**Hand-over note: nut-setting stations for a robot cell**

The customer builds robot cells for sheet-steel stampings. They want a pair of swivelling 40 kN servo presses that set M5 clinch nuts, and expect to take 20 pairs a year.

**The work**
- A robot holds each stamping level and serves the two presses in turn. Stampings weigh up to 5 kg.
- The robot has no room to turn the stamping, so each press must come at it from four sides, a quarter turn apart. The work point may not wander by more than 0.5 mm.
- Sheet 1.5 mm thick, hole 6.35 mm. The nut is 8.75 mm across and 3 mm high.
- Holes lie up to 60 mm in from an edge that has a 25 mm flange hanging down. On the hole's other side a wall can stand up only 15 mm from its centre.
- The gripper frame passes 80 mm above the sheet.
- One nut, including a quarter turn: 3.5 s at most.
- Life: 5 million nuts per press. The setting force of every nut is recorded, and a missing nut must be noticed.

**The cell**
- Work points 780 mm apart, with the sheet 1,300 to 1,600 mm above the floor.
- Everything that moves stays within 2.7 x 1.8 m.
- Concrete floor, not quite level, M12 anchors.
- The hoist lifts 350 kg.
- The cell supplies 400 V three-phase, 24 V, air at 6 bar and nuts through a 5 m hose. It also has the control cabinet, a safety controller and a fence.
- They want to unplug a press in one action.

**Money**
- Build cost up to 50,000 euros a pair, with no more than 10,000 euros of dedicated tooling for the whole product.

The designer's answer:

**What the stamping leaves free**

The sheet decides the shape. Above it there are 80 mm, in front of the hole 15 mm, and behind the hole the press must reach round a flange 60 mm away. To bring a 25 mm flange in, with 10 mm to spare above and below, the jaws must open by 45 mm.

The load case is 40 kN between punch and anvil, five million times. The swivel carries only weight and acceleration, provided that the press force closes inside the press.

**Pressing upward, on the swivel axis**

A ram above the sheet needs its screw and bearings there too. From the screw's lower end to the ram's top they take 461 mm, and only 80 are free. So the ram rises from below toward a hooked arm, whose top is 63 mm above the sheet.

The ram lies on the swivel axis, so a quarter turn moves the arm round the work point and leaves the point in place. The anvil's face is 1,440 mm above the floor.

One base for both presses would be a lift of about 540 kg, which the hoist can't take. Each press therefore gets its own three-legged stand, with three M24 levelling screws on pads for the floor anchors.

**Quarter turns that lock themselves**

A servo on a reducer could turn the press to any angle, but only four are asked for, and a brake and the reducer's play would then hold the arm. I choose a globoidal cam with eight followers on a turret. One camshaft turn is one quarter turn: 300 degrees of motion and 60 of dwell, in which the cam's rib is preloaded between two followers.

- A 1,700 rpm motor and a 40:1 worm give 42.5 rpm, so an index takes 1.41 s. The dwell lasts 0.24 s, in which a plain brake motor must stop; its stopping time is still to be worked out.
- The turning part weighs about 150 kg. With a radius of gyration of 250 mm, on the safe side, its inertia is 9.4 kg m². The peak acceleration is 5.53 x 1.57 / 1.18² = 6.2 rad/s², which needs 58 N m.
- The 0.37 kW motor gives 2.08 N m x 40 x 4 = 333 N m before losses, and about 200 after them.

A crossed-roller ring of 120 x 180 x 25 takes weight and tilt together. A dog in a polyurethane sleeve meets a stop 4 degrees past each end station.

**Lines through the middle**

Four headings need only 270 degrees, so slip rings can be avoided. Servo power, encoder, 24 V with fieldbus, and air rise through a 40 mm bore in turret and neck. Laid straight at mid-range, they twist by 139 degrees each way over 0.42 m: 330 degrees per metre, where the lines allow 360.

A stand pipe rises through the indexer's oil into the turret, so no seal has to hold the bath there. Apart from the nut hose, all lines end in one connector under the stand's top plate.

**40 kN from a motor at the back**

A servo in line under the screw would add 341 mm with its gearhead. That uses up most of the 394 mm stand, where the cable loop hangs. I set it upright 256 mm behind the ram, with a 1:1 toothed belt to a 40 x 10 ball screw.

- Torque: 40,000 N x 0.010 m / 2π = 63.7 N m at the screw, or 12.7 N m at the servo through 5:1. With losses it is about 16.2 N m, against a peak of 21. The drive's limit is 43 kN, and 17 kN can be held continuously.
- Speed: 3,750 rpm / 5 x 10 mm = 125 mm/s, so the 75 mm stroke takes 0.6 s plus ramps.
- Life: (100 / 40)³ = 15.6 million screw turns at full load. Even a whole loaded turn per nut covers five million.

Thrust goes through a collar and an axial roller bearing into a 50 kN force ring, which measures each setting. A ball bearing that floats axially and a needle bearing take the belt's pull, so no thrust bypasses the ring. Two bronze keys stop the ram from turning.

**A frame of plates and a slim hook**

A cast C-frame would need a second large pattern, which would eat into the 10,000 euros of tooling. Two 12 mm S355 side plates, screwed and dowelled to C45 blocks, need none. At the thrust block, two 16 mm dowels and four 8 mm pins share the force: 40,000 / 603 mm² = 66 MPa in shear.

The arm is a separate piece of 42CrMo4. Two 20 mm pins carry it at 64 MPa, and six M12 bolts hold the moment of 40 kN x 78 mm.

The wall 15 mm from the hole limits the nose, which is 22 mm wide. The hook pays for this. At 45 mm from the ram axis it is about 33 high and 38 wide: 40,000 x 45 / (38 x 33² / 6) = 261 MPa. Bevels and the throat's curve raise that to an estimated 385 MPa, so the throat is induction-hardened and polished.

**One nut at a time**

Nuts arrive shank up in a channel 9 mm wide and 3.2 to 3.4 high. A nut on another's body would stand 5 mm high, so none can climb. An air jet drives them to a finger over the punch, and a sprung ball holds the first one there. One inductive sensor sees this nut and another the supply.

When the nose meets the sheet, the head stays and the punch goes on. Its spring is fitted at about 100 N, against 49 N for the stamping plus the head's weight. A sprung pilot in the anvil centres hole and nut.

**Making forty stations a year**

- The indexer housing holds oil, a bearing ring and a cross shaft. It is the one casting: grey iron, sand-cast round a single core, with 1.5 degrees of draft and raised faces to mill.
- Stand: laser-cut S235 plates and sawn square tube, welded. Sheet covers and tail walls: 2 mm DC01, laser-cut and bent where needed, which takes no special tools.
- Turret, dial, neck, bearing ring and clamp ring: turned C45. Blocks: milled from plate, with keyways broached in the guide block.
- Ram: 42CrMo4, hardened and ground, guided by bronze. Punch, anvil and pilot: hardened O1. Feed head: mostly milled steel, chrome-plated against the sliding nuts.
- Bought: cam set, gearmotor, servo, gearhead, ball screw, bearings, belt, sensors and connectors.

**Building and servicing**

The indexer is closed first, then neck, neck block and cables go on. The press is built and tried on a bench, lowered over the neck block onto two dowels, and held by twelve side screws. With front cover and tail lid off and the lines in the tail unplugged, undoing these lets the press be lifted off the cables again.

For a new belt, front cover, feed head and guide flange come off, the thrust collar is undone and a fork over the ball bearing is drawn out to the front. The spindle then lifts out of the pulley. Jack screws reached from the front tension the belt.

**Check against the brief**

- 40 kN: met by the drive, with 43. Before release the arm's throat stress is to be calculated and its fatigue life tested; the estimated safety is only about 1.5.
- Five million nuts: to be tested. The screw's rated life covers them; arm, thrust bearing, indexer and the lines in the neck are still to be proven.
- Four sides: met. Work point within 0.5 mm: to be tested; the plays from dial to guide block add up to 0.15 mm each way, or 0.3 between opposite sides. Tilt of the neck's faces, up to 840 mm below the anvil, comes on top and must be worked out.
- Edge distance 60 mm: met, the throat is at least 70 mm deep wherever sheet and flange pass. Wall at 15 mm: met, the nose ends at 11. Gripper at 80 mm: met, with 63 at the anvil and 77.6 on the way in, 10 mm under the pilot. The robot's path may sag by only 2 mm there.
- Opening of 45 mm: met, 53.5 under the pilot. Stamping of 5 kg: met, about 70 N with the head's weight, against the spring's 100.
- Sheet height of 1,300 to 1,600 mm: met, 1,440. Work points: met, 780 mm apart.
- 3.5 s per nut: 1.41 + 1.2 s plus ramps, about 2.8; to be tested.
- Moving space of 2.7 x 1.8 m: met, 2.35 x 1.57.
- Hoist of 350 kg: met, about 270 a station by estimate.
- Force record: the ring's signal reaches the cabinet, but its recording isn't in the model yet and must be set up. Missing nut: met, without one the force comes 2 mm later. The nut sensor at the punch faces only 1.2 mm of the nut's edge; it must be tried, or set lower.
- Supplies: met, by connector and hose. M12 anchors: met, three 14 mm holes a pad. Uneven floor: met, the levelling screws can raise each foot by 37 mm.
- Unplugging in one action: met for power, signals and air, but missed for the nut hose, which a strap holds in the feed head. Its two screws have knurled knobs and are turned by hand, where plain ones would need a key, and the track keeps its roof when the hose is lifted out. Before release, nuts must be run through this joint to show that none catches. In a full track the eighth nut lies across the joint, 1 mm under the roof, so lifting the hose out with the nuts standing must be tried as well. The hose still makes a second action, and the model has no single release for both; the buyer is asked whether the hose may come off separately.
- Cost: not costed. Both the 50,000 euros a pair and the 10,000 of tooling stay open until this is done, before release. Plate frame, single casting pattern and bought cam set serve it.

Weak spots: the tails swing at 785 mm, so their circles cross. The safety controller must keep one press away while the other takes a facing end station, and at the hard stop a tail clears the neighbour's gearmotor by only about 5 mm, so the stands' spacing must be measured before anchoring. The cable twist has little reserve; the makers must confirm it for five million turns, or the straight part be lengthened.

design.py (build123d, millimetres) builds the pieces and their assembly, and ends with product, the parts list, where each made piece names the folder of its shop programs. Its other words: bodies: what moves as one, the first standing still; joins: how the copies of a body hold; joints: a tree, each at 0 in the pose drawn; stops: copies that meet at the end of a range; couples: gears, screws, belts and cables; followers: pushed along until they touch; springs: their two ends; cables: drawn only; order: each copy with the way it comes from, and how far; show: about six seconds of the product at work; stands: false if it is held, hung or bolted down; mounted: what a wall, door or bench holds; yearly: how many are made in a year; spec: the ratings, loads, sizes and flows of such a product; drives: what moves each axis; tools: tool points with their payload. Part 1 of 5:

FILE: design.py
"""A pair of swivelling 40 kN servo presses for clinch nuts, each on a cam indexer and a levelling stand."""

from bisect import bisect
from collections import namedtuple
from functools import cache
from math import atan2, cos, degrees, dist, hypot, pi, radians, sin, sqrt, tan

from build123d import *


# ---------------------------------------------------------------- stations and fits
Station = namedtuple("Station", "side x swivel lift middle")
STATIONS = [Station("left", -390, -38.5, 0, 1), Station("right", 390, -40, 20, -179)]
INDEX_STEP, SWEEP, OVERRUN = 90, 270, 4  # the buffer meets its stop so far past each end station, and is solid before a tail reaches the other indexer
STROKE, RETRACT = 75, 12  # the ram's travel, and how much of it lies below a lift of 0
PRESS_FORCE = 40000
SLIP, TIGHT, SEAT, LEAD_IN = 0.04, 0.04, 0.02, 0.5  # off a shaft that slides or is bonded, onto one that is pressed, off a bearing's bore (N7), chamfer
NIP = 0.2  # left open beside a bearing's ring, so that the screws clamp the ring; also what a gasket gives
SHEET, BEND_R, CABLE_BEND = 2, 2, 3.2
UP, DOWN, FORE, AFT, FAR, NEAR = (0, 0, 1), (0, 0, -1), (1, 0, 0), (-1, 0, 0), (0, 1, 0), (0, -1, 0)
SIDES = (-1, 1)
PITCH = {3: 0.5, 4: 0.7, 5: 0.8, 6: 1, 8: 1.25, 10: 1.5, 12: 1.75, 20: 2.5, 24: 3}  # ISO 261
CORE = {3: 2.5, 4: 3.3, 5: 4.2, 6: 5, 8: 6.8, 10: 8.5, 12: 10.2, 20: 17.5, 24: 21}
CLEAR = {3: 3.4, 4: 4.5, 5: 5.5, 6: 6.6, 8: 9, 10: 11, 12: 13.5}  # ISO 273
COUNTERBORE = {3: 6.5, 4: 8, 5: 10, 6: 11, 8: 14, 10: 18, 12: 20}
CAP_HEAD = {3: 5.5, 4: 7, 5: 8.5, 6: 10, 8: 13, 10: 16, 12: 18}  # ISO 4762
BUTTON_HEAD = {3: (5.7, 1.65), 4: (7.6, 2.2), 5: (9.5, 2.75), 6: (10.5, 3.3)}  # ISO 7380
THIN_NUT = {4: (7, 2.2), 8: (13, 4), 12: (18, 6)}  # ISO 4035
CLINCH, STANDOFF_D = (5.4, 0.9, 7.9, 2), {3: 4.2, 4: 7.1}  # self-clinching nut M4 (shank and body, across and high), and standoffs
FLUSH_HEAD = 2.24  # ISO 10642: head over thread diameter
HEX_KEY = {3: 2, 4: 2.5, 5: 3, 6: 4, 8: 5, 10: 6, 12: 8, 20: 10}
KEY_W, KEY_H, KEY_SEAT, KEY_WAY = 8, 7, 4, 3.3  # DIN 6885 A on a shaft of 30
CAM_KEY_L, WHEEL_KEY_L, PULLEY_KEY_L = 100, 56, 25  # the cam's key fills the gap between its spacers, and so locates the shaft
SHAFT_D = 30  # camshaft, screw journal and gearhead shaft


def polar(r, angle, z=0):
    return (r * cos(radians(angle)), r * sin(radians(angle)), z)


def circle_of(r, count, start=0):
    return [polar(r, start + 360 * k / count)[:2] for k in range(count)]


def corners(x, y, centre=(0, 0)):
    return [(centre[0] + i * x, centre[1] + j * y) for i in SIDES for j in SIDES]


def level(points, z):
    return [(x, y, z) for x, y in points]


def step(point, angle, along, left=0):
    """The point that lies so far along a heading, and so far to its left."""
    c, s = cos(radians(angle)), sin(radians(angle))
    return (point[0] + along * c - left * s, point[1] + along * s + left * c)


def heading(a, b):
    return degrees(atan2(b[1] - a[1], b[0] - a[0]))


def about(points, origin):
    return [(p[0] - origin[0], p[1] - origin[1], *p[2:]) for p in points]


# ---------------------------------------------------------------- stand
LEG_ANGLES = (0, 120, 240)
PAD_T, PAD_R, PAD_CENTRE, PAD_TURN = 10, 80, 37, (5, 3, -2)
PAD_HORN = [(60, -70), (88, -62), (142, 2, 50), (192, 14), (192, 26), (120, 44, 80), (72, 72), (60, 60)]
ANCHORS, ANCHOR_D = [(55, -48), (55, 48), (138, 22)], 14  # for M12 floor anchors
LEVEL_R, LEVEL_D, LEVEL_H = 375, 24, 86
TIP_D, TIP_H, TOMMY_D, TOMMY_Z = 12, 4.7, 6, 22  # the screw's tip and its tommy hole
PAD_WASHER, PAD_POCKET = (6.4, 18, 1.6), (20, 5.5)  # ISO 7093 under the tip ties the stand to its anchored pad and lets the screw turn
BASE_Z, BASE_T, BASE_SIDE, BASE_LOBE, BASE_BLEND, BASE_HOLE = 44, 15, 187, 63, 240, 175
LEG_R, LEG_W, LEG_WALL, LEG_CORNER = 228, 65, 4, 8
VENT_D = 16  # lets air out of each leg when it is welded
TOP_Z, TOP_T, TOP_L, TOP_W, TOP_ARM, TOP_REACH = 394, 12, 476, 224, 76, 268
TOP_HOLE = 60  # cable way
LEG_H = TOP_Z - TOP_T - BASE_Z - BASE_T
INLET_AT, INLET_SIZE, INLET_FLANGE = (140, 79), (120, 57, 56), (144, 4)  # the supply connector under the top plate, size 24B
INLET_HOLES, MODULES, MODULE = corners(66, 22.5), 6, (14.6, 34.2)
LOOP_X, LOOP_Z = 120, 195  # the lines from the neck hang in a loop under the top plate
STAND_EARTH, LUG_T, LUG_L = (185, -14), 1, 18

# ---------------------------------------------------------------- indexer: x toward the cam, z from its feet
INDEXER_TURN, DRAFT = 30, 1.5
HOUSING_R, HOUSING_H, BELLY, WALL = 120, 149, 7, 8
FLANGE_R, FLANGE_Z, FLANGE_END, FLANGE_Y = 161, 127, -62, 140
BOX_X, BOX_Y, BOX_WALL, BOX_ROOF = (40, 196), 92, 24, 128
FOOT_H, FOOT_Y, FOOT_R, FOOT_COVE = 23, 108, 8, 12
BACK_FOOT, BACK_FOOT_Y, CAM_FOOT, CAM_FOOT_Y = (-121, -57), 42, (204, 240), 80
BACK_BOLTS, CAM_BOLTS = [(-106, s * 94) for s in SIDES], [(222, s * 94) for s in SIDES]
FOOT_SCREW, FOOT_SPOT, PAD_RISE, CARTRIDGE_PAD = 10, 4, 3, 110
FOOT_PINS, FOOT_PIN_D = [(-108, s * 62) for s in SIDES], 10
FOOT_PIN_FLOAT = 2  # the top plate takes one dowel in a bore, and the other in a slot that is so much longer than wide and points at the bore
LUG_R, LUG_Z, PIN_LUG_Z = 11, 132, 127
PORT_X, PORT_Z, PORT_D, PORT_Y, GLASS_X = 52, 72, 30, 124, -128
RIB_X, RIB_T, RIB_Y = 60, 7, 114
LABEL_X, LABEL_SIZE = 170, (28, 80, 1)  # the rating plate
REGISTER_D, REGISTER_H, REGISTER_LEAD = 228, 12, 1
FILLER_AT, DRAIN_Z, OIL_THREAD = (160, -55), 22, (12, 1.5)
WELL_D, WELL_H, WELL_HOLE, WELL_SEAT = 100, 30, 50, (56, 3.5, 26)  # seat: bore, from, to
PIPE_D, PIPE_TOP, PIPE_GAP = 47, 100, 1.5  # the stand pipe rises 28 over the oil, so no seal lies under it; the case breathes through its gap
WINDOW_Y, WINDOW_TOP, ROOM_R = 54, 122, 12
CAM_COVER_T, CAM_COVER_Y, CAM_COVER_Z, CAM_COVER_LIP, GASKET_T = 8, 78, 8, 4, 1
CAM_COVER_SCREWS = [(s * 70, z) for s in SIDES for z in (30, 82, 136)]  # blind, clear of the oil
HOME_Z, HOME_GAP, HOME_L, HOME_SPOT = 97, 1, 40, 2.5  # the turret switch sees the stop dog at one station
DOG_R, DOG_D, DOG_L, DOG_IN, BUFFER_D, BUFFER_L = 77, 20, 50, 24, 23, 20  # the dog stands between two followers
STOP_TURN, STOP_X, STOP_Y, STOP_FOOT = 225, (66, 104), 33, 87  # the stop block hangs under the bearing ring
STOP_SCREWS, STOP_SINK, STOP_DOWEL = [(90, s * 30) for s in SIDES], 11, (95, 0)
RING_GREASE = 45
RING_D, RING_H, RING_SCREWS, RING_PIN = 278, 41, circle_of(128, 6), (0, -126)
CLAMP_D, CLAMP_H, CLAMP_SCREWS = 236, 10, circle_of(98, 6, 30)
SLEW = (120, 180, 25)  # crossed-roller ring RB12025
SLEW_Z = HOUSING_H + RING_H - CLAMP_H - SLEW[2]
HUB_D, DIAL_SEAL = 130, (160, 7.5)
DIAL_D, DIAL_T, DIAL_Z, DIAL_SPIGOT = 210, 13, 600, 8
TURRET_TOP = SLEW_Z + SLEW[2] - DIAL_SPIGOT
DIAL_H = DIAL_Z - TOP_Z - TURRET_TOP
NECK_D, NECK_BORE, NECK_PILOT, PILOT_H, NECK_R = 80, 40, 46, 4, 32
NECK_SCREWS, DIAL_PINS = circle_of(NECK_R, 6, 30), circle_of(NECK_R, 2)
DIAL_SCREWS = [polar(NECK_R, a)[:2] for a in (60, 120, 240, 300)]
CAM_X, CAM_Z, CAM_R, CAM_L, DWELL = 143, 68, 52, 100, 60
PRELOAD, FLANK_PLAY = 0.01, 0.05  # the rib stands into each of two followers, which are picked by size to set it
WHEEL_R, WHEEL_T, WAIST_D = 94, 32, 96
FOLLOWERS, FOLLOWER_PHASE = 8, 6.5  # at a station two followers straddle the rib
ROLLER_D, ROLLER_L, STUD_D, STUD_L, STUD_PLAIN = 22, 13, 10, 23, 11  # stud follower KR22: a plain shank 10 h7, then M10x1
STUD_FACE, STUD_SPOT = 17.5, 0.5  # its flange bears on a spot face
TAPER, SHIM = (SHAFT_D, 55, 17), (42, 0.5)  # taper roller bearing 32006, and the shim that sets its preload
SHAFT_SEAL, SEAL_LEAD = (42, 7), (27.4, 2.2)  # ISO 6194 lead-in of 30 degrees: end diameter and length
CARTRIDGE_D, CARTRIDGE_W, CARTRIDGE_T, CARTRIDGE_BOSS, CARTRIDGE_H = 80, 108, 12, 102, 15
CARTRIDGE_SCREWS, FACE_SCREWS, FACE_PILOT = corners(42, 42), corners(29, 29), 60
FACE_Y = BOX_Y + CARTRIDGE_H
SHAFT_END, SHAFT_STEP, SHAFT_TAIL, TRIP_SHAFT, EASE = -208, -124, 257, 20, 0.05  # the ends are eased, so that cam and cones slide to their seats
TRIP_SPIGOT = (14, 25)
TRIP_Y, TRIP_D, TRIP_T, TRIP_LOBE, TRIP_ANGLES = (-140, -174), 42, 14, 32, (-10, 10)  # both switches are made only in the dwell
SWITCH_X, SWITCH_L = 177, 85
BRACKET_T, BRACKET_X, BRACKET_H, BRACKET_L, BRACKET_FOOT, BRACKET_NOSE = 3, 198, 74, 90, 165, 26
ADAPTER_L, ADAPTER_D, ADAPTER_WAIST, ADAPTER_T, GEARBOX_PILOT = 53, 106, 50, 10, 70
GEARBOX_SCREWS = circle_of(42.5, 4)
GEARBOX_W, GEARBOX_D, WORM_RISE, WORM_D, WORM_RATIO = 100, 124, 63, 36, 40
GEARBOX_Y = FACE_Y + ADAPTER_L + GEARBOX_W / 2
MOTOR_X, MOTOR_W, MOTOR_L, BELL_L = -28, 127, 170, 34
GLAND_AT, GLAND_END = (84, 17), 216  # beside and above the motor's axis; behind its face
ENCODER_D, ENCODER_L = 58, 42  # on the output of the worm gearbox

# ---------------------------------------------------------------- press frame: x toward the front, z from the floor
BODY_Z, BODY_TOP, BODY_W, PLATE_T = 672, 1130, 190, 12
FRONT_X, REAR_X, BACK_X, TOP_BEVEL, CHIN = 123, -176, -78, 68, 30
INNER = BODY_W / 2 - PLATE_T
DECK_Z, DECK_SLOPE = 966, 20
FRONT_LINE = [(FRONT_X - TOP_BEVEL, BODY_TOP), (FRONT_X, BODY_TOP - TOP_BEVEL), (FRONT_X, BODY_Z + CHIN), (FRONT_X - CHIN, BODY_Z)]


def deck(x):
    return (x, DECK_Z + (x - BACK_X) * tan(radians(DECK_SLOPE)))


GUIDE_SCREWS, THRUST_SCREWS = corners(45, 76.5, (-5, 1029.5)), [(-96, 727), (-33, 733), (31, 738)]
NECK_BLOCK_M8, NECK_BLOCK_M6 = [(-139, 702), (94, 702)], [(-158, 688), (-101, 702), (26, 702), (71, 688)]
SHELF_SCREWS, THRUST_PINS = [(-141, 824), (24, 838)], [(-62, 727), (-8, 727)]
GUIDE_DOWELS, THRUST_DOWEL, SHELF_DOWEL = [(-45, 1030), (30, 1030)], (11, 733), (-60, 831)
DOWEL_D, DOWEL_L, DOWEL_IN, DOWEL_PLAY = 16, 24, 8, 0.06  # dowels are pressed into one piece and slip into the other
SERVICE_HOLES = [((-110, 884), 22), ((-110, 912), 6)]
BAR_W, BAR_T, COVER_Y = 30, 15, 66
BARS = [(step(FRONT_LINE[0], -45, 50), 45), ((FRONT_X, 1017), 0), ((FRONT_X, 768), 0), (deck(-97), 90 + DECK_SLOPE)]  # on the cover, and its outward normal
BAR_PIN = (4, 10, -9)  # clocks each bar: diameter, length, and place beside its screw
OVAL_AT, OVAL_TILT, OVAL_L, OVAL_W, OVAL_SCREWS = (-54, 782), 4.5, 236, 86, corners(64, 36)
OVAL_WINDOW = (170, 48)
DECK_SCREW_X, DECK_TONGUE = -163, -193
CHIN_END, CHIN_STEP, BELLY_END, NECK_GAP = 12, 14, -3, 2
CHIN_SCREW_X, BELLY_SCREW_X = 52, (-30, -120)
NECK_BLOCK_X, NECK_BLOCK_H, CHANNEL_W, CHANNEL_END, CHANNEL_Z = (-170, 104), 40, 110, 55, 16
LOCATORS, LOCATOR_D, LOCATOR_L, NECK_LEAD = [(-45, s * 69) for s in SIDES], 10, 20, 1  # the finished press is lowered over the neck block and onto two dowels
COMB_X, COMB_T = -44, 8  # grips the cables where they leave the neck
RISERS = {"power": (12, 11, 0, 704), "encoder": (8, 0, 11, 704), "bus": (8, 0, -11, 704), "air": (6, -5, 0, 694)}  # diameter, x and y in the neck, z in the channel
FRAME_EARTH = (-145, 38)
THRUST_X, THRUST_Z, THRUST_H = (-112, 56), BODY_Z + NECK_BLOCK_H, 40
CELL_D, CELL_Z, CELL_H = 80, 738, 18
AXIAL = (40, 68, 19)  # axial roller bearing 81208
NEEDLE, POT = (20, 26, 12), (22, 7)  # drawn-cup needle bearing HK2012 under the pulley
NEEDLE_Z = CELL_Z - NEEDLE[2]
AXIAL_Z, COLLAR_T, CELL_RIM = CELL_Z + CELL_H, 6, 5
SKIRT_BORE, SKIRT_GAP, SPINDLE_THREAD = 70, 0.5, (25, 1.5)  # the collar's skirt keeps the belt's dust out of the thrust bearing and its grease in
PULLEY_Z, PULLEY_H, TEETH, BELT_PITCH, BELT_W = AXIAL_Z + AXIAL[2] + COLLAR_T, 30, 36, 8, 21
PITCH_R = TEETH * BELT_PITCH / (2 * pi)
RADIAL, RADIAL_LIP = (SHAFT_D, 62, 16), 56  # ball bearing 6206
SHELF_X, SHELF_Z, SHELF_TOP = (-174, 72), 815, 847
CAP_X, CAP_W, CAP_T, CAP_SLOT, END_PLAY = -32, 76, 4, 50, 0.5  # the 6206 floats between its lip and a fork, so that all thrust passes the force ring
BEARING_CAP_SCREWS = [(62, s * 24) for s in SIDES]  # ahead of the guide block
RADIAL_Z = SHELF_TOP - CAP_T - END_PLAY - RADIAL[2]
SCREW_D, LEAD, JOURNAL_Z = 40, 10, NEEDLE_Z - 1
NUT_D, NUT_L, NUT_FLANGE, NUT_FLANGE_T, NUT_PILOT, NUT_SCREWS = 63, 100, 93, 16, 5, circle_of(39, 6)  # DIN 69051
NUT_PORT = (0, 39)
RAM_Z, RAM_TOP, RAM_D = 966, 1186, 46
PISTON_H, SLEEVE_H, SLEEVE_D, BARREL_D, BARREL_H, RAM_BORE = 28, 18, 88, 80, 87, (42, 78)
RAM_KEY_W, RAM_KEY_L, RAM_KEY_Y, RAM_KEY_SCREWS = 16, 24, (42, 53), (8, 20)
GUIDE_X, GUIDE_Z, GUIDE_BORE, GUIDE_RUN = (BACK_X, 54), 940, 96, 140
BUMPER, NUT_BUMPER, BUMPER_CRUSH = (50, 66, 6), (44, 62, 6), 0.7  # once the upper ring is crushed so far the ram meets steel, before the punch meets the anvil
GLAND_X, GLAND_Y, GLAND_T, GLAND_R = (-54, 40), 55, 19, 8
GLAND_SCREWS = [(x, s * 45) for x in (-42, 31) for s in SIDES]
GLAND_SPIGOT = round(BODY_TOP - (RAM_Z + BARREL_H + STROKE - RETRACT + BUMPER_CRUSH), 1)
BUSH_D, BUSH_Z, WIPER_H = 56, 1125, 6
NIPPLE_X, NIPPLE_Z, NIPPLE_L, GREASE_D = 20, 12, 30, 4
COLLAR_D, COLLAR_H, COLLAR_EAR, COLLAR_TURN = 68, 16, 41, 60
COLLAR_Z = BODY_TOP + GLAND_T
SHOCK_AT, SHOCK_TURN, SHOCK_SIZE, SHOCK_PITCH, SHOCK_PLUG = (-44, -28), -20, (15, 26, 17), 16, 56  # hears a chipped punch or a doubled nut
ARM_Z, ARM_TOP, ARM_REAR, ARM_FACE, ARM_W, ARM_BEVEL = 971, 1506, -161, -60, 94, 20
ARM_TAPER, HOOK_W, NOSE_W, NOSE_ROOT = (1354, 1446), 44, 22, -60
HOOK_Z, HOOK_R, NOSE_Z, NOSE_TIP = 1453, 28, 1475, 3  # the throat bears 385 MPa at every stroke, so it is induction-hardened and polished
CROWN_X, CROWN_R, NAPE_Z, NAPE_R, BLEND_R = -128, 42, 1486, 8, 60
THROAT_KNEE, THROAT_LEAN, THROAT_Y = (-46, 1312), 17, 14  # where the throat's bevels begin
ARM_BOLTS, ARM_PINS = [(s * 17, z) for z in (992, 1072, 1108) for s in SIDES], [(s * 17, 1032) for s in SIDES]
ARM_PIN_D, ARM_PIN_L, ARM_SINK = 20, 32, 18
ANVIL_D, ANVIL_H, ANVIL_SPIGOT, ANVIL_SEAT = 20, 13, (12, 9), 18
SHEET_HOLE, PILOT_TIP, PILOT_OUT, PILOT_TRAVEL = 6.35, (3.4, 4), 4.5, 5  # the anvil's sprung pilot centres the sheet's hole, and then the nut by its bore
PILOT_GUIDE, PILOT_HEAD, PILOT_ROOM = 4, (7.8, 2), 8
PILOT_SPRING_D, PILOT_WIRE, PILOT_COILS, PILOT_FREE, PILOT_FITTED = 7.6, 1.1, 7, 21, 17.7

# ---------------------------------------------------------------- ram drive
SERVO_X = -256
MOUNT_X, MOUNT_W, MOUNT_T = (-314, -108), 144, 15
MOUNT_SCREWS, TENSION = corners(17.5, 58, (-142.5, 0)), 10
JACK_X, JACK_W, JACK_H, JACK_Y = (-98, -80), 124, 16, 50  # a straight key reaches both jack screws from the front, past the ball screw
JACK_SCREWS = [(-89, s * 34) for s in SIDES]
GEARHEAD_Z, GEARHEAD_W, GEARHEAD_H, GEARHEAD_PILOT, GEARHEAD_RATIO = SHELF_TOP + MOUNT_T, 120, 155, 90, 5
SERVO_Z, SERVO_W, SERVO_H, SERVO_FLUTE, SERVO_SEAMS = GEARHEAD_Z + GEARHEAD_H, 115, 186, 86, (40, 104)
SERVO_SCREWS, SERVO_PILOT, SERVO_SHAFT = corners(46, 46), 95, 19  # IEC flange, 130 bolt circle
HUB_SCREW = (17, 7, GEARHEAD_H - 18)  # draws the gearhead's slit hub onto the servo shaft
PLUG_X, PLUG_Y, PLUG_D, PLUG_H, PLUG_RING = -356, 22, 27, 57, 15

# ---------------------------------------------------------------- tail
TAIL_Y, TAIL_LIP = 166, 78
TAIL_ROOT, TAIL_HEEL, TAIL_TIP, TAIL_KNEE = (REAR_X, BODY_Z), (-739, 528), (-766, 831), deck(-352)
LID_ANGLE, PAN_ANGLE = heading(TAIL_TIP, TAIL_KNEE), heading(TAIL_HEEL, TAIL_ROOT)
TAB_W, TAB_H, TAB_HOLE, TAB_RELIEF = 30, 36, 23, 3
LID_TABS, PAN_TABS = (-38, -361), (-198, -522)  # back from the knee and from the root
TAIL_HOLES, TAIL_HOLE_D = [(-194, 737), (-194, 777)], 12
TAIL_SCREW_Z, TAIL_BAR = (733, 909), (32, 316, 6)  # two bars behind the sides' lips carry the tail
LID_GROMMETS, PLUG_GROMMET = [(-36, 30), (-36, 70)], (30, 12)  # hole and bore; the servo's plugs pass the holes
DECK_GROMMET, GROMMET = (-40, 68), (20, 10)  # slides out of a notch with its cables
BOARD_AT, BOARD_SIZE, BOARD_HOLES, STANDOFF_H = (-130, -100), (80, 50, 1.6), corners(35, 20), 12
RAIL_AT, RAIL_L, RAIL_SCREWS, RAIL_W, RAIL_H = (-330, -50), 190, (-86, 86), 35, 7.5  # EN 60715
IO_Y, IO_SIZE, TERMINAL_Y, TERMINAL_SIZE = 30, (100, 72, 68), -42, (60, 50, 44)
VALVE_AT, VALVE_SIZE, VALVE_PITCH = (-330, 110), (76, 22, 30), 30

# ---------------------------------------------------------------- feed head
SHANK_D, SHANK_H, SHANK_COLLAR, SHANK_CONE, SHANK_SPIGOT = 22, 100, (38, 18), 28, (20, 20)
HEAD_TRAVEL, STOP_Z, STOP_D, STOP_L = 20, 1273, 6, 50  # the punch is flush with the nose at 18.2, so the pin never takes the press force
STOP_PLAY, STOP_LOCK = 0.1, 30  # a set screw keeps the pin from walking out
CLAMP_Y, CLAMP_W, CLAMP_DOWN, CLAMP_IN = (-23, -14), 18, (-5, -18.5), (3.5, 11)
HEAD_Z, HEAD_W, HEAD_Y, HEAD_H = 1243, 30, (-16, 42), 121
TENON_W, TENON_H, NOSE_END, NOSE_H, NOSE_BEVEL, NOSE_SCREWS = 22, 12, 22, 18, 8, (-9.5, 12)
TRACK_TENON, TENON_PLAY, TRACK_SCREW = (34, 8), 5, 28  # the tenon runs on under the track, to this y and so high
FLOOR_Z = HEAD_Z + HEAD_H + TENON_H  # the nuts slide at this height
WORK_NUT = (8.75, 2, 6.33, 0.97)  # clinch nut PEM S-M5-1, fed shank up: body and shank, across and high
CHANNEL, TRACK_ROOF, NOSE_ROOF, NOSE_VENT = (9, 3.2), 3.3, 3.4, 7  # too low for a nut to rear or ride on another; the air leaves over the finger
NOSE_LEAD = (7.6, 1.4)  # a lead-in on the bore's upstream edge: across, and its centre
CATCH_AT, CATCH_BALL, CATCH_OUT, CATCH_L = (1.8, 2.7), 2.5, 0.8, 9  # a ball plunger M4 drops in behind and above the nut, and holds it down against the finger
PUNCH_D, PUNCH_FOOT, PUNCH_BELOW, SPRING_TOP = 8.5, (21, 3), 0.2, 1352  # the spring holds the foot on the shank
PUNCH_EDGE, SPRING_BORE, SHANK_BORE_TOP = 0.15, 19, 1311
SPRING_D, SPRING_WIRE, SPRING_COILS, SPRING_FREE = 18, 2.4, 13, 78  # 103 N fitted: it carries the head and the stamping
FINGER_W, FINGER_T, FINGER_Z, FINGER_SCREW, RECESS = 8.8, 3, 1324, 1335, (18, 2, 1320)
FINGER_TIP, FINGER_FLARE, RELIEF_R = (0.2, 5), 6, 1.6
TRACK_END, TRACK_H, TRACK_CAP_T, HOSE_IN = 70, 16.9, 4, 14
HOSE, HOSE_L = (12, 6.6), 190
FERRULE = (16, 60, 66)  # on the hose's end: width, from y, to y
CAP_SCREWS = corners(12, 10.5, (0, 46.5))
STRAP_Y, KNOB = 50, (12, 5)  # behind the track's cap a strap holds the hose; knobs on its two screws let them be turned by hand
CASE_T, CASE_OUTLINE = 6, [(3, 1252, 4), (36, 1252, 4), (36, 1268, 10), (44, 1283, 10), (44, 1326, 4), (50, 1332, 4), (50, 1360, 4), (3, 1360, 4)]
CASE_SCREWS, CASE_POCKET = [(26, 1354), (10, 1328), (10, 1259), (30, 1259)], ((17, 37), (1272, 1342), 4.5)
EYE_D, EYE_L, EYE_BACK, EYE_AT = 4, 18, 0.2, [(-1.5, FLOOR_Z + 2.8), (27, FLOOR_Z + 2.1)]  # the two nut sensors; the first sees only a nut that is past the ball
BLOW_Y, BLOW_ANGLE, BLOW_D, BLOW_PORT_Z = 46.5, 22, 2.5, 4  # the jet leaves the floor forward at a shallow angle, and draws air from the hose

# ---------------------------------------------------------------- holes and turned sections
Bore = namedtuple("Bore", "kind d at along depth pitch")
Turned = namedtuple("Turned", "outside inside grooves", defaults=((), ()))  # each a list of (diameter, from z, to z)


def holes(kind, d, points, along, depth=0, pitch=None):
    """Rows of a hole table. Kinds: clear, blind, seat (flat bottom), sink, point (of a drill), tap, tap through, ream, ream through, bore."""
    return [Bore(kind, d, tuple(at), tuple(along), depth, pitch or PITCH.get(d)) for at in points]


def sunk(size, points, along, thickness):
    return holes("clear", CLEAR[size], points, along, thickness) + holes("sink", FLUSH_HEAD * size, points, along)


def counterbored(size, points, along, thickness, sink):
    return holes("clear", CLEAR[size], points, along, thickness) + holes("seat", COUNTERBORE[size], points, along, sink)


def core_of(hole):
    """The drill that goes before the tap: its diameter and depth."""
    return (CORE[hole.d] if hole.pitch == PITCH.get(hole.d) else hole.d - hole.pitch), hole.depth + 2 * hole.pitch


def seated(at, along):
    """The place of a screw or hole that enters at a point and runs along a direction."""
    return Plane(origin=at, z_dir=-Vector(along)).location


def drill(table):
    hang = dict(align=(Align.CENTER, Align.CENTER, Align.MAX), mode=Mode.SUBTRACT)
    patterns = {}
    for hole in table:
        patterns.setdefault(hole._replace(at=None, along=None), []).append(seated(hole.at, hole.along))
    for hole, places in patterns.items():
        with Locations(*places):
            if hole.kind in ("sink", "point"):
                Cone(0, hole.d / 2, hole.d / 2 / tan(radians(45 if hole.kind == "sink" else 59)), **hang)
                continue
            Cylinder(hole.d / 2, hole.depth, **hang)
            if hole.kind == "tap":
                Cylinder(core_of(hole)[0] / 2, core_of(hole)[1], **hang)
            if hole.kind in ("ream", "ream through", "bore"):
                Cone(hole.d / 2 - LEAD_IN, hole.d / 2 + LEAD_IN, 2 * LEAD_IN, **hang)


def contour(steps, outward):
    """(radius, z) along a row of diameters from the bottom up, with a chamfer at each edge that stands out. A pair of diameters is a cone."""
    points = []
    for k, (d, z0, z1) in enumerate(steps):
        if isinstance(d, tuple):
            points += [(d[0] / 2, z0), (d[1] / 2, z1)]
            continue
        for z, way, beside in ((z0, 1, steps[k - 1][0] if k else None), (z1, -1, steps[k + 1][0] if k + 1 < len(steps) else None)):
            proud = d and not isinstance(beside, tuple) and (beside is None or (d - beside) * outward > 3 * LEAD_IN)
            points += [(d / 2 - outward * LEAD_IN, z), (d / 2, z + way * LEAD_IN)][::way] if proud else [(d / 2, z)]
    return [p for k, p in enumerate(points) if not k or p != points[k - 1]]


def turn(section):
    bottom, top = section.outside[0][1], section.outside[-1][2]
    with BuildSketch(Plane.XZ) as half:
        Polygon(*contour(section.outside, 1), *contour(section.inside or [(0, bottom, top)], -1)[::-1], align=None)
        for d, z0, z1 in section.grooves:
            panel((d / 2, 200), (z0, z1), mode=Mode.SUBTRACT)
    revolve(half.sketch, Axis.Z)


def panel(x, y, radius=0, mode=Mode.ADD):
    """A rectangle from x[0] to x[1] and y[0] to y[1]."""
    with Locations((sum(x) / 2, sum(y) / 2)):
        size = abs(x[1] - x[0]), abs(y[1] - y[0])
        RectangleRounded(*size, radius, mode=mode) if radius else Rectangle(*size, mode=mode)


def block(x, y, z, mode=Mode.ADD):
    with Locations((sum(x) / 2, sum(y) / 2, sum(z) / 2)):
        Box(abs(x[1] - x[0]), abs(y[1] - y[0]), abs(z[1] - z[0]), mode=mode)


def rod(d, start, end, mode=Mode.ADD):
    """A cylinder between two points, or between two heights on the z axis."""
    a, b = (Vector(p) if isinstance(p, tuple) else Vector(0, 0, p) for p in (start, end))
    with Locations(Plane(origin=(a + b) / 2, z_dir=b - a)):
        Cylinder(d / 2, (b - a).length, mode=mode)


def both(size):
    return (-size / 2, size / 2)


def outline(points, mode=Mode.ADD):
    """A polygon whose corners (x, y, radius) are rounded."""
    with BuildSketch(mode=Mode.PRIVATE) as shape:
        Polygon(*[p[:2] for p in points], align=None)
        for x, y, radius in (p for p in points if len(p) == 3):
            fillet(shape.vertices().sort_by_distance((x, y, 0))[0], radius)
    add(shape.sketch_local, mode=mode)


def bent(path, t=SHEET, r=BEND_R):
    """The section of a folded sheet that lies to the left of a path."""
    angles = [heading(a, b) for a, b in zip(path, path[1:])]
    face, back = [path[0]], [step(path[0], angles[0], 0, t)]
    for point, before, after in zip(path[1:], angles, angles[1:]):
        fold = (after - before + 180) % 360 - 180
        face.append((*point, r + t * (fold > 0)))
        back.append((*step(point, before + fold / 2, 0, t / cos(radians(fold / 2))), r + t * (fold < 0)))
    outline([*face, path[-1], step(path[-1], angles[-1], 0, t), *back[::-1]])


def keyseat(z0, z1):
    with BuildSketch(Plane.YZ.offset(SHAFT_D / 2 - KEY_SEAT)) as seat, Locations((0, (z0 + z1) / 2)):
        SlotOverall(z1 - z0, KEY_W, rotation=90)
    extrude(seat.sketch, KEY_H, mode=Mode.SUBTRACT)


def keyed_bore(z0, z1):
    rod(SHAFT_D, z0, z1, Mode.SUBTRACT)
    block((0, SHAFT_D / 2 + KEY_WAY), both(KEY_W), (z0, z1), Mode.SUBTRACT)


def turned_piece(section, table=()):
    with BuildPart() as piece:
        turn(section)
        drill(table)
    return piece.part


# ================================================================ stand
PAD_HOLES = holes("clear", ANCHOR_D, level(ANCHORS, PAD_T), DOWN, PAD_T) + holes("clear", TIP_D + 0.5, [(0, 0, PAD_T)], DOWN, PAD_T)
PAD_SEAT = holes("seat", PAD_POCKET[0], [(0, 0, 0)], UP, PAD_POCKET[1])


def make_floor_pad():
    with BuildPart() as pad:
        with BuildSketch():
            with Locations((PAD_CENTRE, 0)):
                Circle(PAD_R)
            outline(PAD_HORN)
        extrude(amount=PAD_T)
        drill(PAD_HOLES + PAD_SEAT)
    return pad.part


LEVELLING_SCREW = Turned([(TIP_D, -TIP_H, 0), (LEVEL_D, 0, LEVEL_H)])
LEVELLING_HOLES = holes("clear", TOMMY_D, [(LEVEL_D / 2, 0, TOMMY_Z)], AFT, LEVEL_D) + holes("tap", 6, [(0, 0, -TIP_H)], UP, 12)


def make_levelling_screw():
    return turned_piece(LEVELLING_SCREW, LEVELLING_HOLES)


BASE_HOLES = [*holes("tap through", LEVEL_D, [polar(LEVEL_R, a, BASE_T) for a in LEG_ANGLES], DOWN, BASE_T),
              *holes("clear", VENT_D, [polar(LEG_R, a, BASE_T) for a in LEG_ANGLES], DOWN, BASE_T)]


def make_base_plate():
    with BuildPart() as plate:
        with BuildSketch() as plan:
            RegularPolygon(BASE_SIDE, 3, major_radius=False)
            for angle in LEG_ANGLES:
                SlotCenterPoint(polar(LEVEL_R / 2, angle)[:2], polar(LEVEL_R, angle)[:2], 2 * BASE_LOBE)
            fillet([v for v in plan.vertices() if hypot(v.X, v.Y) < LEVEL_R - BASE_LOBE], BASE_BLEND)
            Circle(BASE_HOLE / 2, mode=Mode.SUBTRACT)
        extrude(amount=BASE_T)
        drill(BASE_HOLES)
    return plate.part


def make_leg():
    with BuildPart() as leg:
        with BuildSketch():
            RectangleRounded(LEG_W, LEG_W, LEG_CORNER)
            RectangleRounded(LEG_W - 2 * LEG_WALL, LEG_W - 2 * LEG_WALL, LEG_CORNER - LEG_WALL, mode=Mode.SUBTRACT)
        extrude(amount=LEG_H)
    return leg.part


INLET_SCREWS = [(INLET_AT[0] + x, INLET_AT[1] + y) for x, y in INLET_HOLES]
TOP_HOLES = [*sunk(FOOT_SCREW, level(BACK_BOLTS, -TOP_T), UP, TOP_T), *holes("tap through", FOOT_SCREW, level(CAM_BOLTS, 0), DOWN, TOP_T),
             *holes("tap through", 6, level([STAND_EARTH], 0), DOWN, TOP_T), *holes("tap through", 5, level(INLET_SCREWS, 0), DOWN, TOP_T)]
TOP_BORE = holes("bore", FOOT_PIN_D + DOWEL_PLAY, level(FOOT_PINS[:1], 0), DOWN, TOP_T + 0.3)


def make_top_plate():
    with BuildPart() as plate:
        with BuildSketch():
            Rectangle(TOP_L, TOP_W)
            with PolarLocations(TOP_REACH / 2, len(LEG_ANGLES), -INDEXER_TURN):
                Rectangle(TOP_REACH, TOP_ARM)
            Circle(TOP_HOLE / 2, mode=Mode.SUBTRACT)
            with Locations(FOOT_PINS[1]):
                SlotCenterToCenter(FOOT_PIN_FLOAT, FOOT_PIN_D + DOWEL_PLAY, heading(*FOOT_PINS), mode=Mode.SUBTRACT)
        extrude(amount=-TOP_T)
        mouth = plate.faces().sort_by(Axis.Z)[-1].inner_wires().sort_by_distance((*FOOT_PINS[1], 0))[0]
        chamfer(mouth.edges(), LEAD_IN)
        drill(TOP_HOLES + TOP_BORE)
    return plate.part


# ================================================================ indexer
def drafted(x, z, reach, plan=None):
    """A lump of the casting: x by z at a distance reach from the parting, wider toward it, and trimmed to a plan."""
    grow = reach * tan(radians(DRAFT))
    with BuildPart() as lump:
        with BuildSketch(Plane.XZ):
            panel((x[0] - grow, x[1] + grow), (z[0] - grow, z[1] + grow))
        extrude(amount=reach, both=True, taper=DRAFT)
        if plan:
            extrude(plan, 2 * HOUSING_H, both=True, mode=Mode.INTERSECT)
    return lump.part


def foot_cove():
    """The blend from the back foot up into the barrel."""
    with BuildPart() as cove:
        with BuildSketch(Plane.XZ):
            panel((HOUSING_R - WALL / 2, HOUSING_R + FOOT_COVE - 0.1), (FOOT_H - WALL, FOOT_H + FOOT_COVE - 1))
            with Locations((HOUSING_R + FOOT_COVE - 0.1, FOOT_H + FOOT_COVE)):
                Circle(FOOT_COVE, mode=Mode.SUBTRACT)
        revolve(axis=Axis.Z)
        add(drafted((BACK_FOOT[0] + 0.1, BACK_FOOT[1] - 0.1), (0, HOUSING_H), FOOT_Y - 0.1), mode=Mode.INTERSECT)
    return cove.part


def housing_body(stock=0):
    """The outside of the casting, with so much stock on the faces that are milled."""
    top, lean = HOUSING_H + stock, tan(radians(DRAFT))
    with BuildSketch() as barrel:
        Circle(HOUSING_R)
    with BuildSketch() as flange:
        Circle(FLANGE_R)
    with BuildSketch() as rim:
        Circle(RING_D / 2)
    with BuildPart() as body:
        add(drafted(both(2 * FLANGE_R), (BELLY, top), HOUSING_R + 1, barrel.sketch))
        add(drafted((BOX_X[0], BOX_X[1] - PAD_RISE), (BELLY - 0.8, top), BOX_Y - PAD_RISE))
        add(drafted((CAM_X - CARTRIDGE_PAD / 2, BOX_X[1] - PAD_RISE - 0.5), (CAM_Z - CARTRIDGE_PAD / 2, CAM_Z + CARTRIDGE_PAD / 2), BOX_Y + stock))
        add(drafted((BOX_X[1] - WALL, BOX_X[1] + stock), (BELLY, top), CAM_COVER_Y + 1))
        add(drafted((-FLANGE_R - 1, FLANGE_END), (FLANGE_Z, top), FLANGE_Y, flange.sketch))
        for x, y, z in [(*RING_SCREWS[1], LUG_Z), (*RING_SCREWS[2], FLANGE_Z + 0.5), (*RING_PIN, PIN_LUG_Z)]:
            add(drafted((x - LUG_R, x + LUG_R), (z, top), RING_D / 2, rim.sketch))
        add(drafted((RIB_X - RIB_T / 2, RIB_X + RIB_T / 2), (BELLY + WALL, LUG_Z), RIB_Y))
        for x in (BACK_FOOT, CAM_FOOT):
            with BuildSketch(mode=Mode.PRIVATE) as foot:
                x0, x1, grow = *x, FOOT_Y * lean
                outline([(x0 - grow, 0), (x0, -FOOT_Y, FOOT_R), (x1, -FOOT_Y, FOOT_R), (x1 + grow, 0), (x1, FOOT_Y, FOOT_R), (x0, FOOT_Y, FOOT_R)])
            add(drafted((x0 - WALL, x1 + WALL), (-stock, FOOT_H), FOOT_Y + 1, foot.sketch))
        add(foot_cove())
        add(drafted((BOX_X[1] - WALL, CAM_FOOT[0] + WALL), (-stock, FOOT_H), BOX_Y - 2))
        with BuildSketch(Plane.XZ), Locations((PORT_X, PORT_Z)):
            Circle(PORT_D / 2 + PORT_Y * lean)
        extrude(amount=PORT_Y + stock, both=True, taper=DRAFT)
        rod(PORT_D, (GLASS_X - stock, 0, PORT_Z), (0, 0, PORT_Z))
    return body.part


def housing_room(stock=0):
    """What the core leaves open: the turret's well, the cam's room and its window."""
    floor = BELLY + WALL
    with BuildPart() as room:
        rod(2 * (HOUSING_R - WALL), floor, 2 * HOUSING_H)
        block((BOX_X[0], BOX_X[1] - WALL), both(2 * (BOX_Y - BOX_WALL)), (floor, BOX_ROOF))
        fillet(room.edges().filter_by(Axis.Z).group_by(Axis.X)[-1], ROOM_R)
        block((BOX_X[1] - 2 * WALL, CAM_FOOT[1]), both(2 * WINDOW_Y), (floor, WINDOW_TOP))
        block((BOX_X[1] + stock, CAM_FOOT[1] + 2 * WALL), both(2 * CAM_FOOT_Y), (-WALL - stock, HOUSING_H + WALL + stock))
        rod(WELL_D, 0, WELL_H, Mode.SUBTRACT)
        rod(WELL_HOLE, -2 * WELL_H, WELL_H)
    return room.part


HOUSING_HOLES = [
    *holes("tap through", FOOT_SCREW, level(BACK_BOLTS, 0), UP, FOOT_H + 1), *holes("ream", FOOT_PIN_D, level(FOOT_PINS, 0), UP, 12.5),
    *holes("clear", CLEAR[FOOT_SCREW], level(CAM_BOLTS, FOOT_H + 1), DOWN, FOOT_H + 1), *holes("seat", COUNTERBORE[FOOT_SCREW], level(CAM_BOLTS, FOOT_H + 1), DOWN, FOOT_SPOT + 1),
    *holes("bore", WELL_SEAT[0], [(0, 0, WELL_SEAT[1])], UP, WELL_SEAT[2] - WELL_SEAT[1]),
    *holes("tap", 8, level(RING_SCREWS, HOUSING_H), DOWN, 12), *holes("ream", 8, [(*RING_PIN, HOUSING_H)], DOWN, 12),
    *holes("tap", 6, [(BOX_X[1], y, z) for y, z in CAM_COVER_SCREWS], AFT, 8.5),
    *holes("tap through", OIL_THREAD[0], [(*FILLER_AT, HOUSING_H)], DOWN, HOUSING_H - BOX_ROOF, OIL_THREAD[1]),
    *holes("tap through", 20, [(GLASS_X, 0, PORT_Z)], FORE, 18, 1.5),
    *holes("tap through", 12, [(0, HOUSING_R, HOME_Z)], NEAR, WALL + 1, 1), *holes("seat", 24, [(0, HOUSING_R, HOME_Z)], NEAR, HOME_SPOT),
    *[hole for s in SIDES for hole in (
        *holes("bore", CARTRIDGE_D, [(CAM_X, s * BOX_Y, CAM_Z)], (0, -s, 0), BOX_WALL + 3),
        *holes("tap", 6, [(CAM_X + x, s * BOX_Y, CAM_Z + z) for x, z in CARTRIDGE_SCREWS], (0, -s, 0), 13),
        *holes("tap through", 20, [(PORT_X, s * PORT_Y, PORT_Z)], (0, -s, 0), 32, 1.5))]]

@cache
def make_housing():
    with BuildPart() as housing:
        add(housing_body())
        add(housing_room(), mode=Mode.SUBTRACT)
        extent = both(4 * FLANGE_R)
        block(extent, extent, (HOUSING_H, 2 * HOUSING_H), Mode.SUBTRACT)
        block(extent, extent, (-WALL, 0), Mode.SUBTRACT)
        block((-FLANGE_R, BACK_FOOT[1] + WALL), both(2 * BACK_FOOT_Y), (0, BELLY / 2), Mode.SUBTRACT)
        rod(REGISTER_D, HOUSING_H - REGISTER_H, HOUSING_H, Mode.SUBTRACT)
        drill(HOUSING_HOLES)
        with Locations((0, 0, HOUSING_H)):
            Cone(REGISTER_D / 2 - REGISTER_LEAD, REGISTER_D / 2 + REGISTER_LEAD, 2 * REGISTER_LEAD, align=(Align.CENTER, Align.CENTER, Align.MAX), mode=Mode.SUBTRACT)
    return housing.part


STAND_PIPE = Turned([(WELL_SEAT[0] + 2 * TIGHT, *WELL_SEAT[1:]), (PIPE_D, WELL_SEAT[2], PIPE_TOP)], [(NECK_BORE, WELL_SEAT[1], PIPE_TOP)])


def make_stand_pipe():
    return turned_piece(STAND_PIPE)


def make_rating_plate():
    with BuildPart() as plate:
        with BuildSketch():
            RectangleRounded(*LABEL_SIZE[:2], 5)
        extrude(amount=LABEL_SIZE[2])
    return plate.part


RING_STEP, RING_FOOT = RING_H - CLAMP_H - NIP, 1 - REGISTER_H
RING_NIPPLE = polar(RING_D / 2, RING_GREASE, SLEW_Z - HOUSING_H + SLEW[2] / 2)
BEARING_RING = Turned([(REGISTER_D - 0.15, RING_FOOT, 0), (RING_D, 0, RING_H)],
                      [(164, RING_FOOT, SLEW_Z - HOUSING_H), (SLEW[1], SLEW_Z - HOUSING_H, RING_STEP), (CLAMP_D, RING_STEP, RING_H)],
                      [(223.2, -7.5, -3.5)])
RING_HOLES = [*counterbored(8, level(RING_SCREWS, RING_H), DOWN, RING_H, 11), *holes("ream through", 8, [(*RING_PIN, RING_H)], DOWN, RING_H),
              *holes("tap", 6, level(CLAMP_SCREWS, RING_STEP), DOWN, 13),
              *holes("tap", 10, level([step((0, 0), STOP_TURN, *p) for p in STOP_SCREWS], RING_FOOT), UP, 12),
              *holes("ream", 10, [(*step((0, 0), STOP_TURN, *STOP_DOWEL), RING_FOOT)], UP, 12),
              *holes("tap", 6, [RING_NIPPLE], polar(-1, RING_GREASE), 7), *holes("clear", CORE[6], [RING_NIPPLE], polar(-1, RING_GREASE), (RING_D - SLEW[1]) / 2 + NIP)]


def make_bearing_ring():
    return turned_piece(BEARING_RING, RING_HOLES)


CLAMP_RING = Turned([(CLAMP_D - 0.1, 0, CLAMP_H)], [(154, 0, CLAMP_H - DIAL_SEAL[1]), (DIAL_SEAL[0], CLAMP_H - DIAL_SEAL[1], CLAMP_H)])
CLAMP_HOLES = sunk(6, level(CLAMP_SCREWS, CLAMP_H), DOWN, CLAMP_H)


def make_clamp_ring():
    return turned_piece(CLAMP_RING, CLAMP_HOLES)


STOP_H = HOUSING_H + RING_FOOT - STOP_FOOT
STOP_HOLES = counterbored(10, level(STOP_SCREWS, 0), UP, STOP_H, STOP_SINK) + holes("ream", 10, [(*STOP_DOWEL, STOP_H)], DOWN, 13)


def make_stop_block():
    """Its origin is on the swivel axis. Each flank lies along the buffer where the dog ends its way."""
    end = 180 - SWEEP / 2 - OVERRUN
    with BuildPart() as stop:
        with BuildSketch():
            half = [*[step((0, 0), end, along, -BUFFER_D / 2) for along in (DOG_R - BUFFER_D, DOG_R + BUFFER_D)], (STOP_X[1], STOP_Y)]
            outline([*[(x, -y) for x, y in half], *half[::-1]])
            Circle(STOP_X[0], mode=Mode.SUBTRACT)
        extrude(amount=STOP_H)
        drill(STOP_HOLES)
    return stop.part


TURRET_H, PIPE_END = TURRET_TOP - CAM_Z, PIPE_TOP + 2 * PIPE_GAP - CAM_Z
TURRET = Turned([(2 * WHEEL_R, *both(WHEEL_T)), (HUB_D, WHEEL_T / 2, SLEW_Z - CAM_Z), (SLEW[0], SLEW_Z - CAM_Z, TURRET_H)],
                [(PIPE_D + 2 * PIPE_GAP, -WHEEL_T / 2, PIPE_END), (NECK_BORE, PIPE_END, TURRET_H)], [(WAIST_D, WHEEL_T / 2 + 4, SLEW_Z - CAM_Z - 12)])
FOLLOWER_PITCH, FOLLOWER_R = 360 // FOLLOWERS, WHEEL_R - STUD_SPOT
FOLLOWER_ANGLES = range(0, 360, FOLLOWER_PITCH)
DOG_AT = polar(DOG_R, STOP_TURN - 180 - STATIONS[0].middle + INDEXER_TURN - FOLLOWER_PHASE, WHEEL_T / 2)
TURRET_HOLES = [*holes("tap", 8, level([step((0, 0), -FOLLOWER_PHASE, *p) for p in DIAL_SCREWS], TURRET_H), DOWN, 18),
                *holes("ream", 8, level([step((0, 0), -FOLLOWER_PHASE, *p) for p in DIAL_PINS], TURRET_H), DOWN, 9), *holes("ream", DOG_D, [DOG_AT], DOWN, DOG_IN)]
FOLLOWER_HOLES = [hole for a in FOLLOWER_ANGLES for hole in (
    *holes("seat", STUD_FACE + 0.5, [polar(WHEEL_R, a)], polar(-1, a), STUD_SPOT), *holes("ream", STUD_D, [polar(FOLLOWER_R, a)], polar(-1, a), STUD_PLAIN + 1),
    *holes("tap", STUD_D, [polar(FOLLOWER_R - STUD_PLAIN - 1, a)], polar(-1, a), STUD_L - STUD_PLAIN + 1, 1))]


def make_turret():
    return turned_piece(TURRET, TURRET_HOLES + FOLLOWER_HOLES)


DIAL = Turned([(SLEW[0] - SLIP, NIP, DIAL_SPIGOT), (HUB_D, DIAL_SPIGOT, DIAL_H - DIAL_T), (DIAL_D, DIAL_H - DIAL_T, DIAL_H)],
              [(NECK_BORE, NIP, DIAL_H - PILOT_H - 0.5), (NECK_PILOT, DIAL_H - PILOT_H - 0.5, DIAL_H)])
DIAL_SINK = 9
DIAL_HOLES = [*counterbored(8, level(DIAL_SCREWS, DIAL_H), DOWN, DIAL_H, DIAL_SINK), *holes("tap", 8, level(NECK_SCREWS, DIAL_H), DOWN, 15),
              *holes("ream through", 8, level(DIAL_PINS, DIAL_H), DOWN, DIAL_H)]


def make_dial():
    return turned_piece(DIAL, DIAL_HOLES)


NECK_H = BODY_Z - DIAL_Z
NECK = Turned([(NECK_PILOT - SLIP, -PILOT_H, 0), (NECK_D, 0, NECK_H), (NECK_PILOT - SLIP, NECK_H, NECK_H + PILOT_H)], [(NECK_BORE, -PILOT_H, NECK_H + PILOT_H)])
NECK_HOLES = [*holes("clear", CLEAR[8], level(NECK_SCREWS, NECK_H), DOWN, NECK_H), *holes("ream", 8, level(DIAL_PINS, 0), UP, 8),
              *holes("ream", 8, level(DIAL_PINS[:1], NECK_H), DOWN, 8)]


def make_neck():
    return turned_piece(NECK, NECK_HOLES)


CARTRIDGE = Turned([(CARTRIDGE_D - SLIP, -BOX_WALL, 0), (140, 0, CARTRIDGE_T), (CARTRIDGE_BOSS, CARTRIDGE_T, CARTRIDGE_H)],
                   [(TAPER[1] - SEAT, -BOX_WALL, TAPER[2] - BOX_WALL), (48, TAPER[2] - BOX_WALL, 2), (36, 2, CARTRIDGE_H - 2 - SHAFT_SEAL[1]),
                    (SHAFT_SEAL[0], CARTRIDGE_H - 2 - SHAFT_SEAL[1], CARTRIDGE_H - 2), (FACE_PILOT, CARTRIDGE_H - 2, CARTRIDGE_H)], [(76.8, -7.6, -5)])
CARTRIDGE_SINK = 6.5
CARTRIDGE_HOLES = [*counterbored(6, level(CARTRIDGE_SCREWS, CARTRIDGE_T), DOWN, CARTRIDGE_T, CARTRIDGE_SINK), *holes("tap", 6, level(FACE_SCREWS, CARTRIDGE_H), DOWN, 9)]


def make_cartridge():
    with BuildPart() as cartridge:
        turn(CARTRIDGE)
        with BuildSketch():
            RectangleRounded(CARTRIDGE_W, CARTRIDGE_W, 16)
        extrude(amount=BOX_WALL, both=True, mode=Mode.INTERSECT)
        drill(CARTRIDGE_HOLES)
    return cartridge.part


CAMSHAFT_HOLES = holes("ream", TRIP_SPIGOT[0], [(0, 0, SHAFT_STEP)], UP, TRIP_SPIGOT[1] + 1)
SEAT_END = BOX_Y - BOX_WALL + TAPER[2]
CAMSHAFT = Turned([((SEAL_LEAD[0], SHAFT_D - EASE), SHAFT_STEP, SHAFT_STEP + SEAL_LEAD[1]), (SHAFT_D - EASE, SHAFT_STEP + SEAL_LEAD[1], -SEAT_END), (SHAFT_D, -SEAT_END, SEAT_END),
                   (SHAFT_D - EASE, SEAT_END, SHAFT_TAIL - SEAL_LEAD[1]), ((SHAFT_D - EASE, SEAL_LEAD[0]), SHAFT_TAIL - SEAL_LEAD[1], SHAFT_TAIL)])
KEYSEATS = [both(CAM_KEY_L), (GEARBOX_Y - WHEEL_KEY_L / 2, GEARBOX_Y + WHEEL_KEY_L / 2)]


def make_camshaft():
    with BuildPart() as shaft:
        turn(CAMSHAFT)
        for seat in KEYSEATS:
            keyseat(*seat)
        drill(CAMSHAFT_HOLES)
    return shaft.part


TRIP_L = SHAFT_STEP - SHAFT_END
TRIP_STUB = Turned([(TRIP_SHAFT - 0.02, -TRIP_L, 0), (TRIP_SPIGOT[0] + TIGHT, 0, TRIP_SPIGOT[1])])
CENTRE_HOLE = holes("blind", 4, [(0, 0, -TRIP_L)], UP, 6)


def make_trip_shaft():
    return turned_piece(TRIP_STUB, CENTRE_HOLE)


CAM_SPACER_L = BOX_Y - BOX_WALL - CAM_L / 2 - SHIM[1]
CAM_SPACER = Turned([(38, 0, CAM_SPACER_L)], [(SHAFT_D + 0.1, 0, CAM_SPACER_L)])


def make_cam_spacer():
    return turned_piece(CAM_SPACER)


def window_plate(thickness, window):
    with BuildPart() as plate:
        with BuildSketch():
            panel(both(2 * CAM_COVER_Y), (CAM_COVER_Z, HOUSING_H + CAM_COVER_LIP * (not window)), 4)
            if window:
                panel(both(2 * WINDOW_Y), (BELLY + WALL, WINDOW_TOP), 4, Mode.SUBTRACT)
        extrude(amount=thickness)
        drill(holes("clear", CLEAR[6], level(CAM_COVER_SCREWS, thickness), DOWN, thickness))
    return plate.part


DRAIN_HOLE = holes("tap through", OIL_THREAD[0], [(0, DRAIN_Z, CAM_COVER_T)], DOWN, CAM_COVER_T, OIL_THREAD[1])


def make_cam_cover():
    with BuildPart() as cover:
        add(window_plate(CAM_COVER_T, False))
        drill(DRAIN_HOLE)
    return cover.part


def make_cam_gasket():
    return window_plate(GASKET_T, True)


TRIP_HOLES = holes("ream through", TRIP_SHAFT, [(0, 0, TRIP_T)], DOWN, TRIP_T) + holes("tap through", 5, [(-TRIP_D / 2, 0, TRIP_T / 2)], FORE, 12)


def make_trip_cam():
    with BuildPart() as cam:
        with BuildSketch():
            Circle(TRIP_D / 2)
            outline([polar(TRIP_D / 2, -65)[:2], (*polar(TRIP_LOBE + 1, -17)[:2], 3), (*polar(TRIP_LOBE + 1, 17)[:2], 3), polar(TRIP_D / 2, 65)[:2]])
        extrude(amount=TRIP_T)
        drill(TRIP_HOLES)
    return cam.part


def make_switch_bracket():
    """Its origin is on the camshaft at the cartridge's face."""
    leg = BRACKET_X - CAM_X
    with BuildPart() as bracket:
        with BuildSketch():
            bent([(leg, -BRACKET_L), (leg, -BRACKET_T), (BRACKET_FOOT - CAM_X, -BRACKET_T)][::-1], BRACKET_T, BRACKET_T)
        extrude(amount=BRACKET_H / 2, both=True)
        with BuildSketch(Plane.YZ.offset(leg)):
            for s in SIDES:
                outline([(BRACKET_NOSE - BRACKET_L, s * BRACKET_H / 2), (-BRACKET_L, s * BRACKET_H / 2), (-BRACKET_L, s * (BRACKET_H / 2 - BRACKET_NOSE))])
        extrude(amount=BRACKET_T, mode=Mode.SUBTRACT)
        drill(holes("clear", CLEAR[6], [(x, 0, z) for x, z in FACE_SCREWS if x > 0], NEAR, BRACKET_T))
        drill(holes("clear", 12.5, [(leg, y + FACE_Y, 0) for y in TRIP_Y], FORE, BRACKET_T))
    return bracket.part


ADAPTER = Turned([(FACE_PILOT - SLIP, -1.5, 0), (ADAPTER_D, 0, ADAPTER_L), (GEARBOX_PILOT - SLIP, ADAPTER_L, ADAPTER_L + 3)], [(34, -1.5, ADAPTER_L + 3)],
                 [(ADAPTER_WAIST, ADAPTER_T, ADAPTER_L - ADAPTER_T)])
ADAPTER_HOLES = [*holes("clear", CLEAR[6], level(FACE_SCREWS, 0), UP, ADAPTER_T), *holes("clear", CLEAR[8], level(GEARBOX_SCREWS, ADAPTER_L), DOWN, ADAPTER_T),
                 *holes("clear", COUNTERBORE[6], level(FACE_SCREWS, ADAPTER_L), DOWN, ADAPTER_T)]


def make_gearbox_adapter():
    return turned_piece(ADAPTER, ADAPTER_HOLES)


# ================================================================ press frame
def flanks(kind, d, points, z0, depth):
    """The same holes in both sides of a block that lies between the side plates."""
    return [hole for s in SIDES for hole in holes(kind, d, [(x, s * INNER, z - z0) for x, z in points], (0, -s, 0), depth)]


BAR_SCREWS = [step(at, normal, -BAR_W / 2) for at, normal in BARS]
SIDE_M8, SIDE_M6 = [*GUIDE_SCREWS, *THRUST_SCREWS, *NECK_BLOCK_M8], [*NECK_BLOCK_M6, *BAR_SCREWS]
SIDE_DOWELS = [*GUIDE_DOWELS, THRUST_DOWEL, SHELF_DOWEL]
BAR_PINS = [step(at, normal, BAR_PIN[2]) for at, (_, normal) in zip(BAR_SCREWS, BARS)]
OVAL_POINTS = [step(OVAL_AT, OVAL_TILT, *p) for p in OVAL_SCREWS]
DECK_IN = (sin(radians(DECK_SLOPE)), 0, -cos(radians(DECK_SLOPE)))


def side_plate_holes(side):
    """The plate's inner face is y = 0, and its outer face lies toward side."""
    def at(points, y=side * PLATE_T):
        return [(x, y, z - BODY_Z) for x, z in points]

    inward, middle = (0, -side, 0), side * PLATE_T / 2
    return [*sunk(8, at(SIDE_M8), inward, PLATE_T), *sunk(6, at(SIDE_M6 + SHELF_SCREWS), inward, PLATE_T),
            *holes("tap through", 5, at(OVAL_POINTS), inward, PLATE_T), *[hole for p, d in SERVICE_HOLES for hole in holes("clear", d, at([p]), inward, PLATE_T)],
            *holes("tap", 5, at([(REAR_X, z) for z in TAIL_SCREW_Z], middle), FORE, 10), *holes("tap", 5, at([deck(DECK_SCREW_X)], middle), DECK_IN, 10),
            *holes("blind", BAR_PIN[0] + 0.2, at(BAR_PINS, 0), (0, side, 0), BAR_PIN[1] / 2),
            *holes("bore", 8 + DOWEL_PLAY, at(THRUST_PINS, 0), (0, side, 0), PLATE_T + 0.3), *holes("bore", DOWEL_D + DOWEL_PLAY, at(SIDE_DOWELS, 0), (0, side, 0), DOWEL_IN + 0.5)]
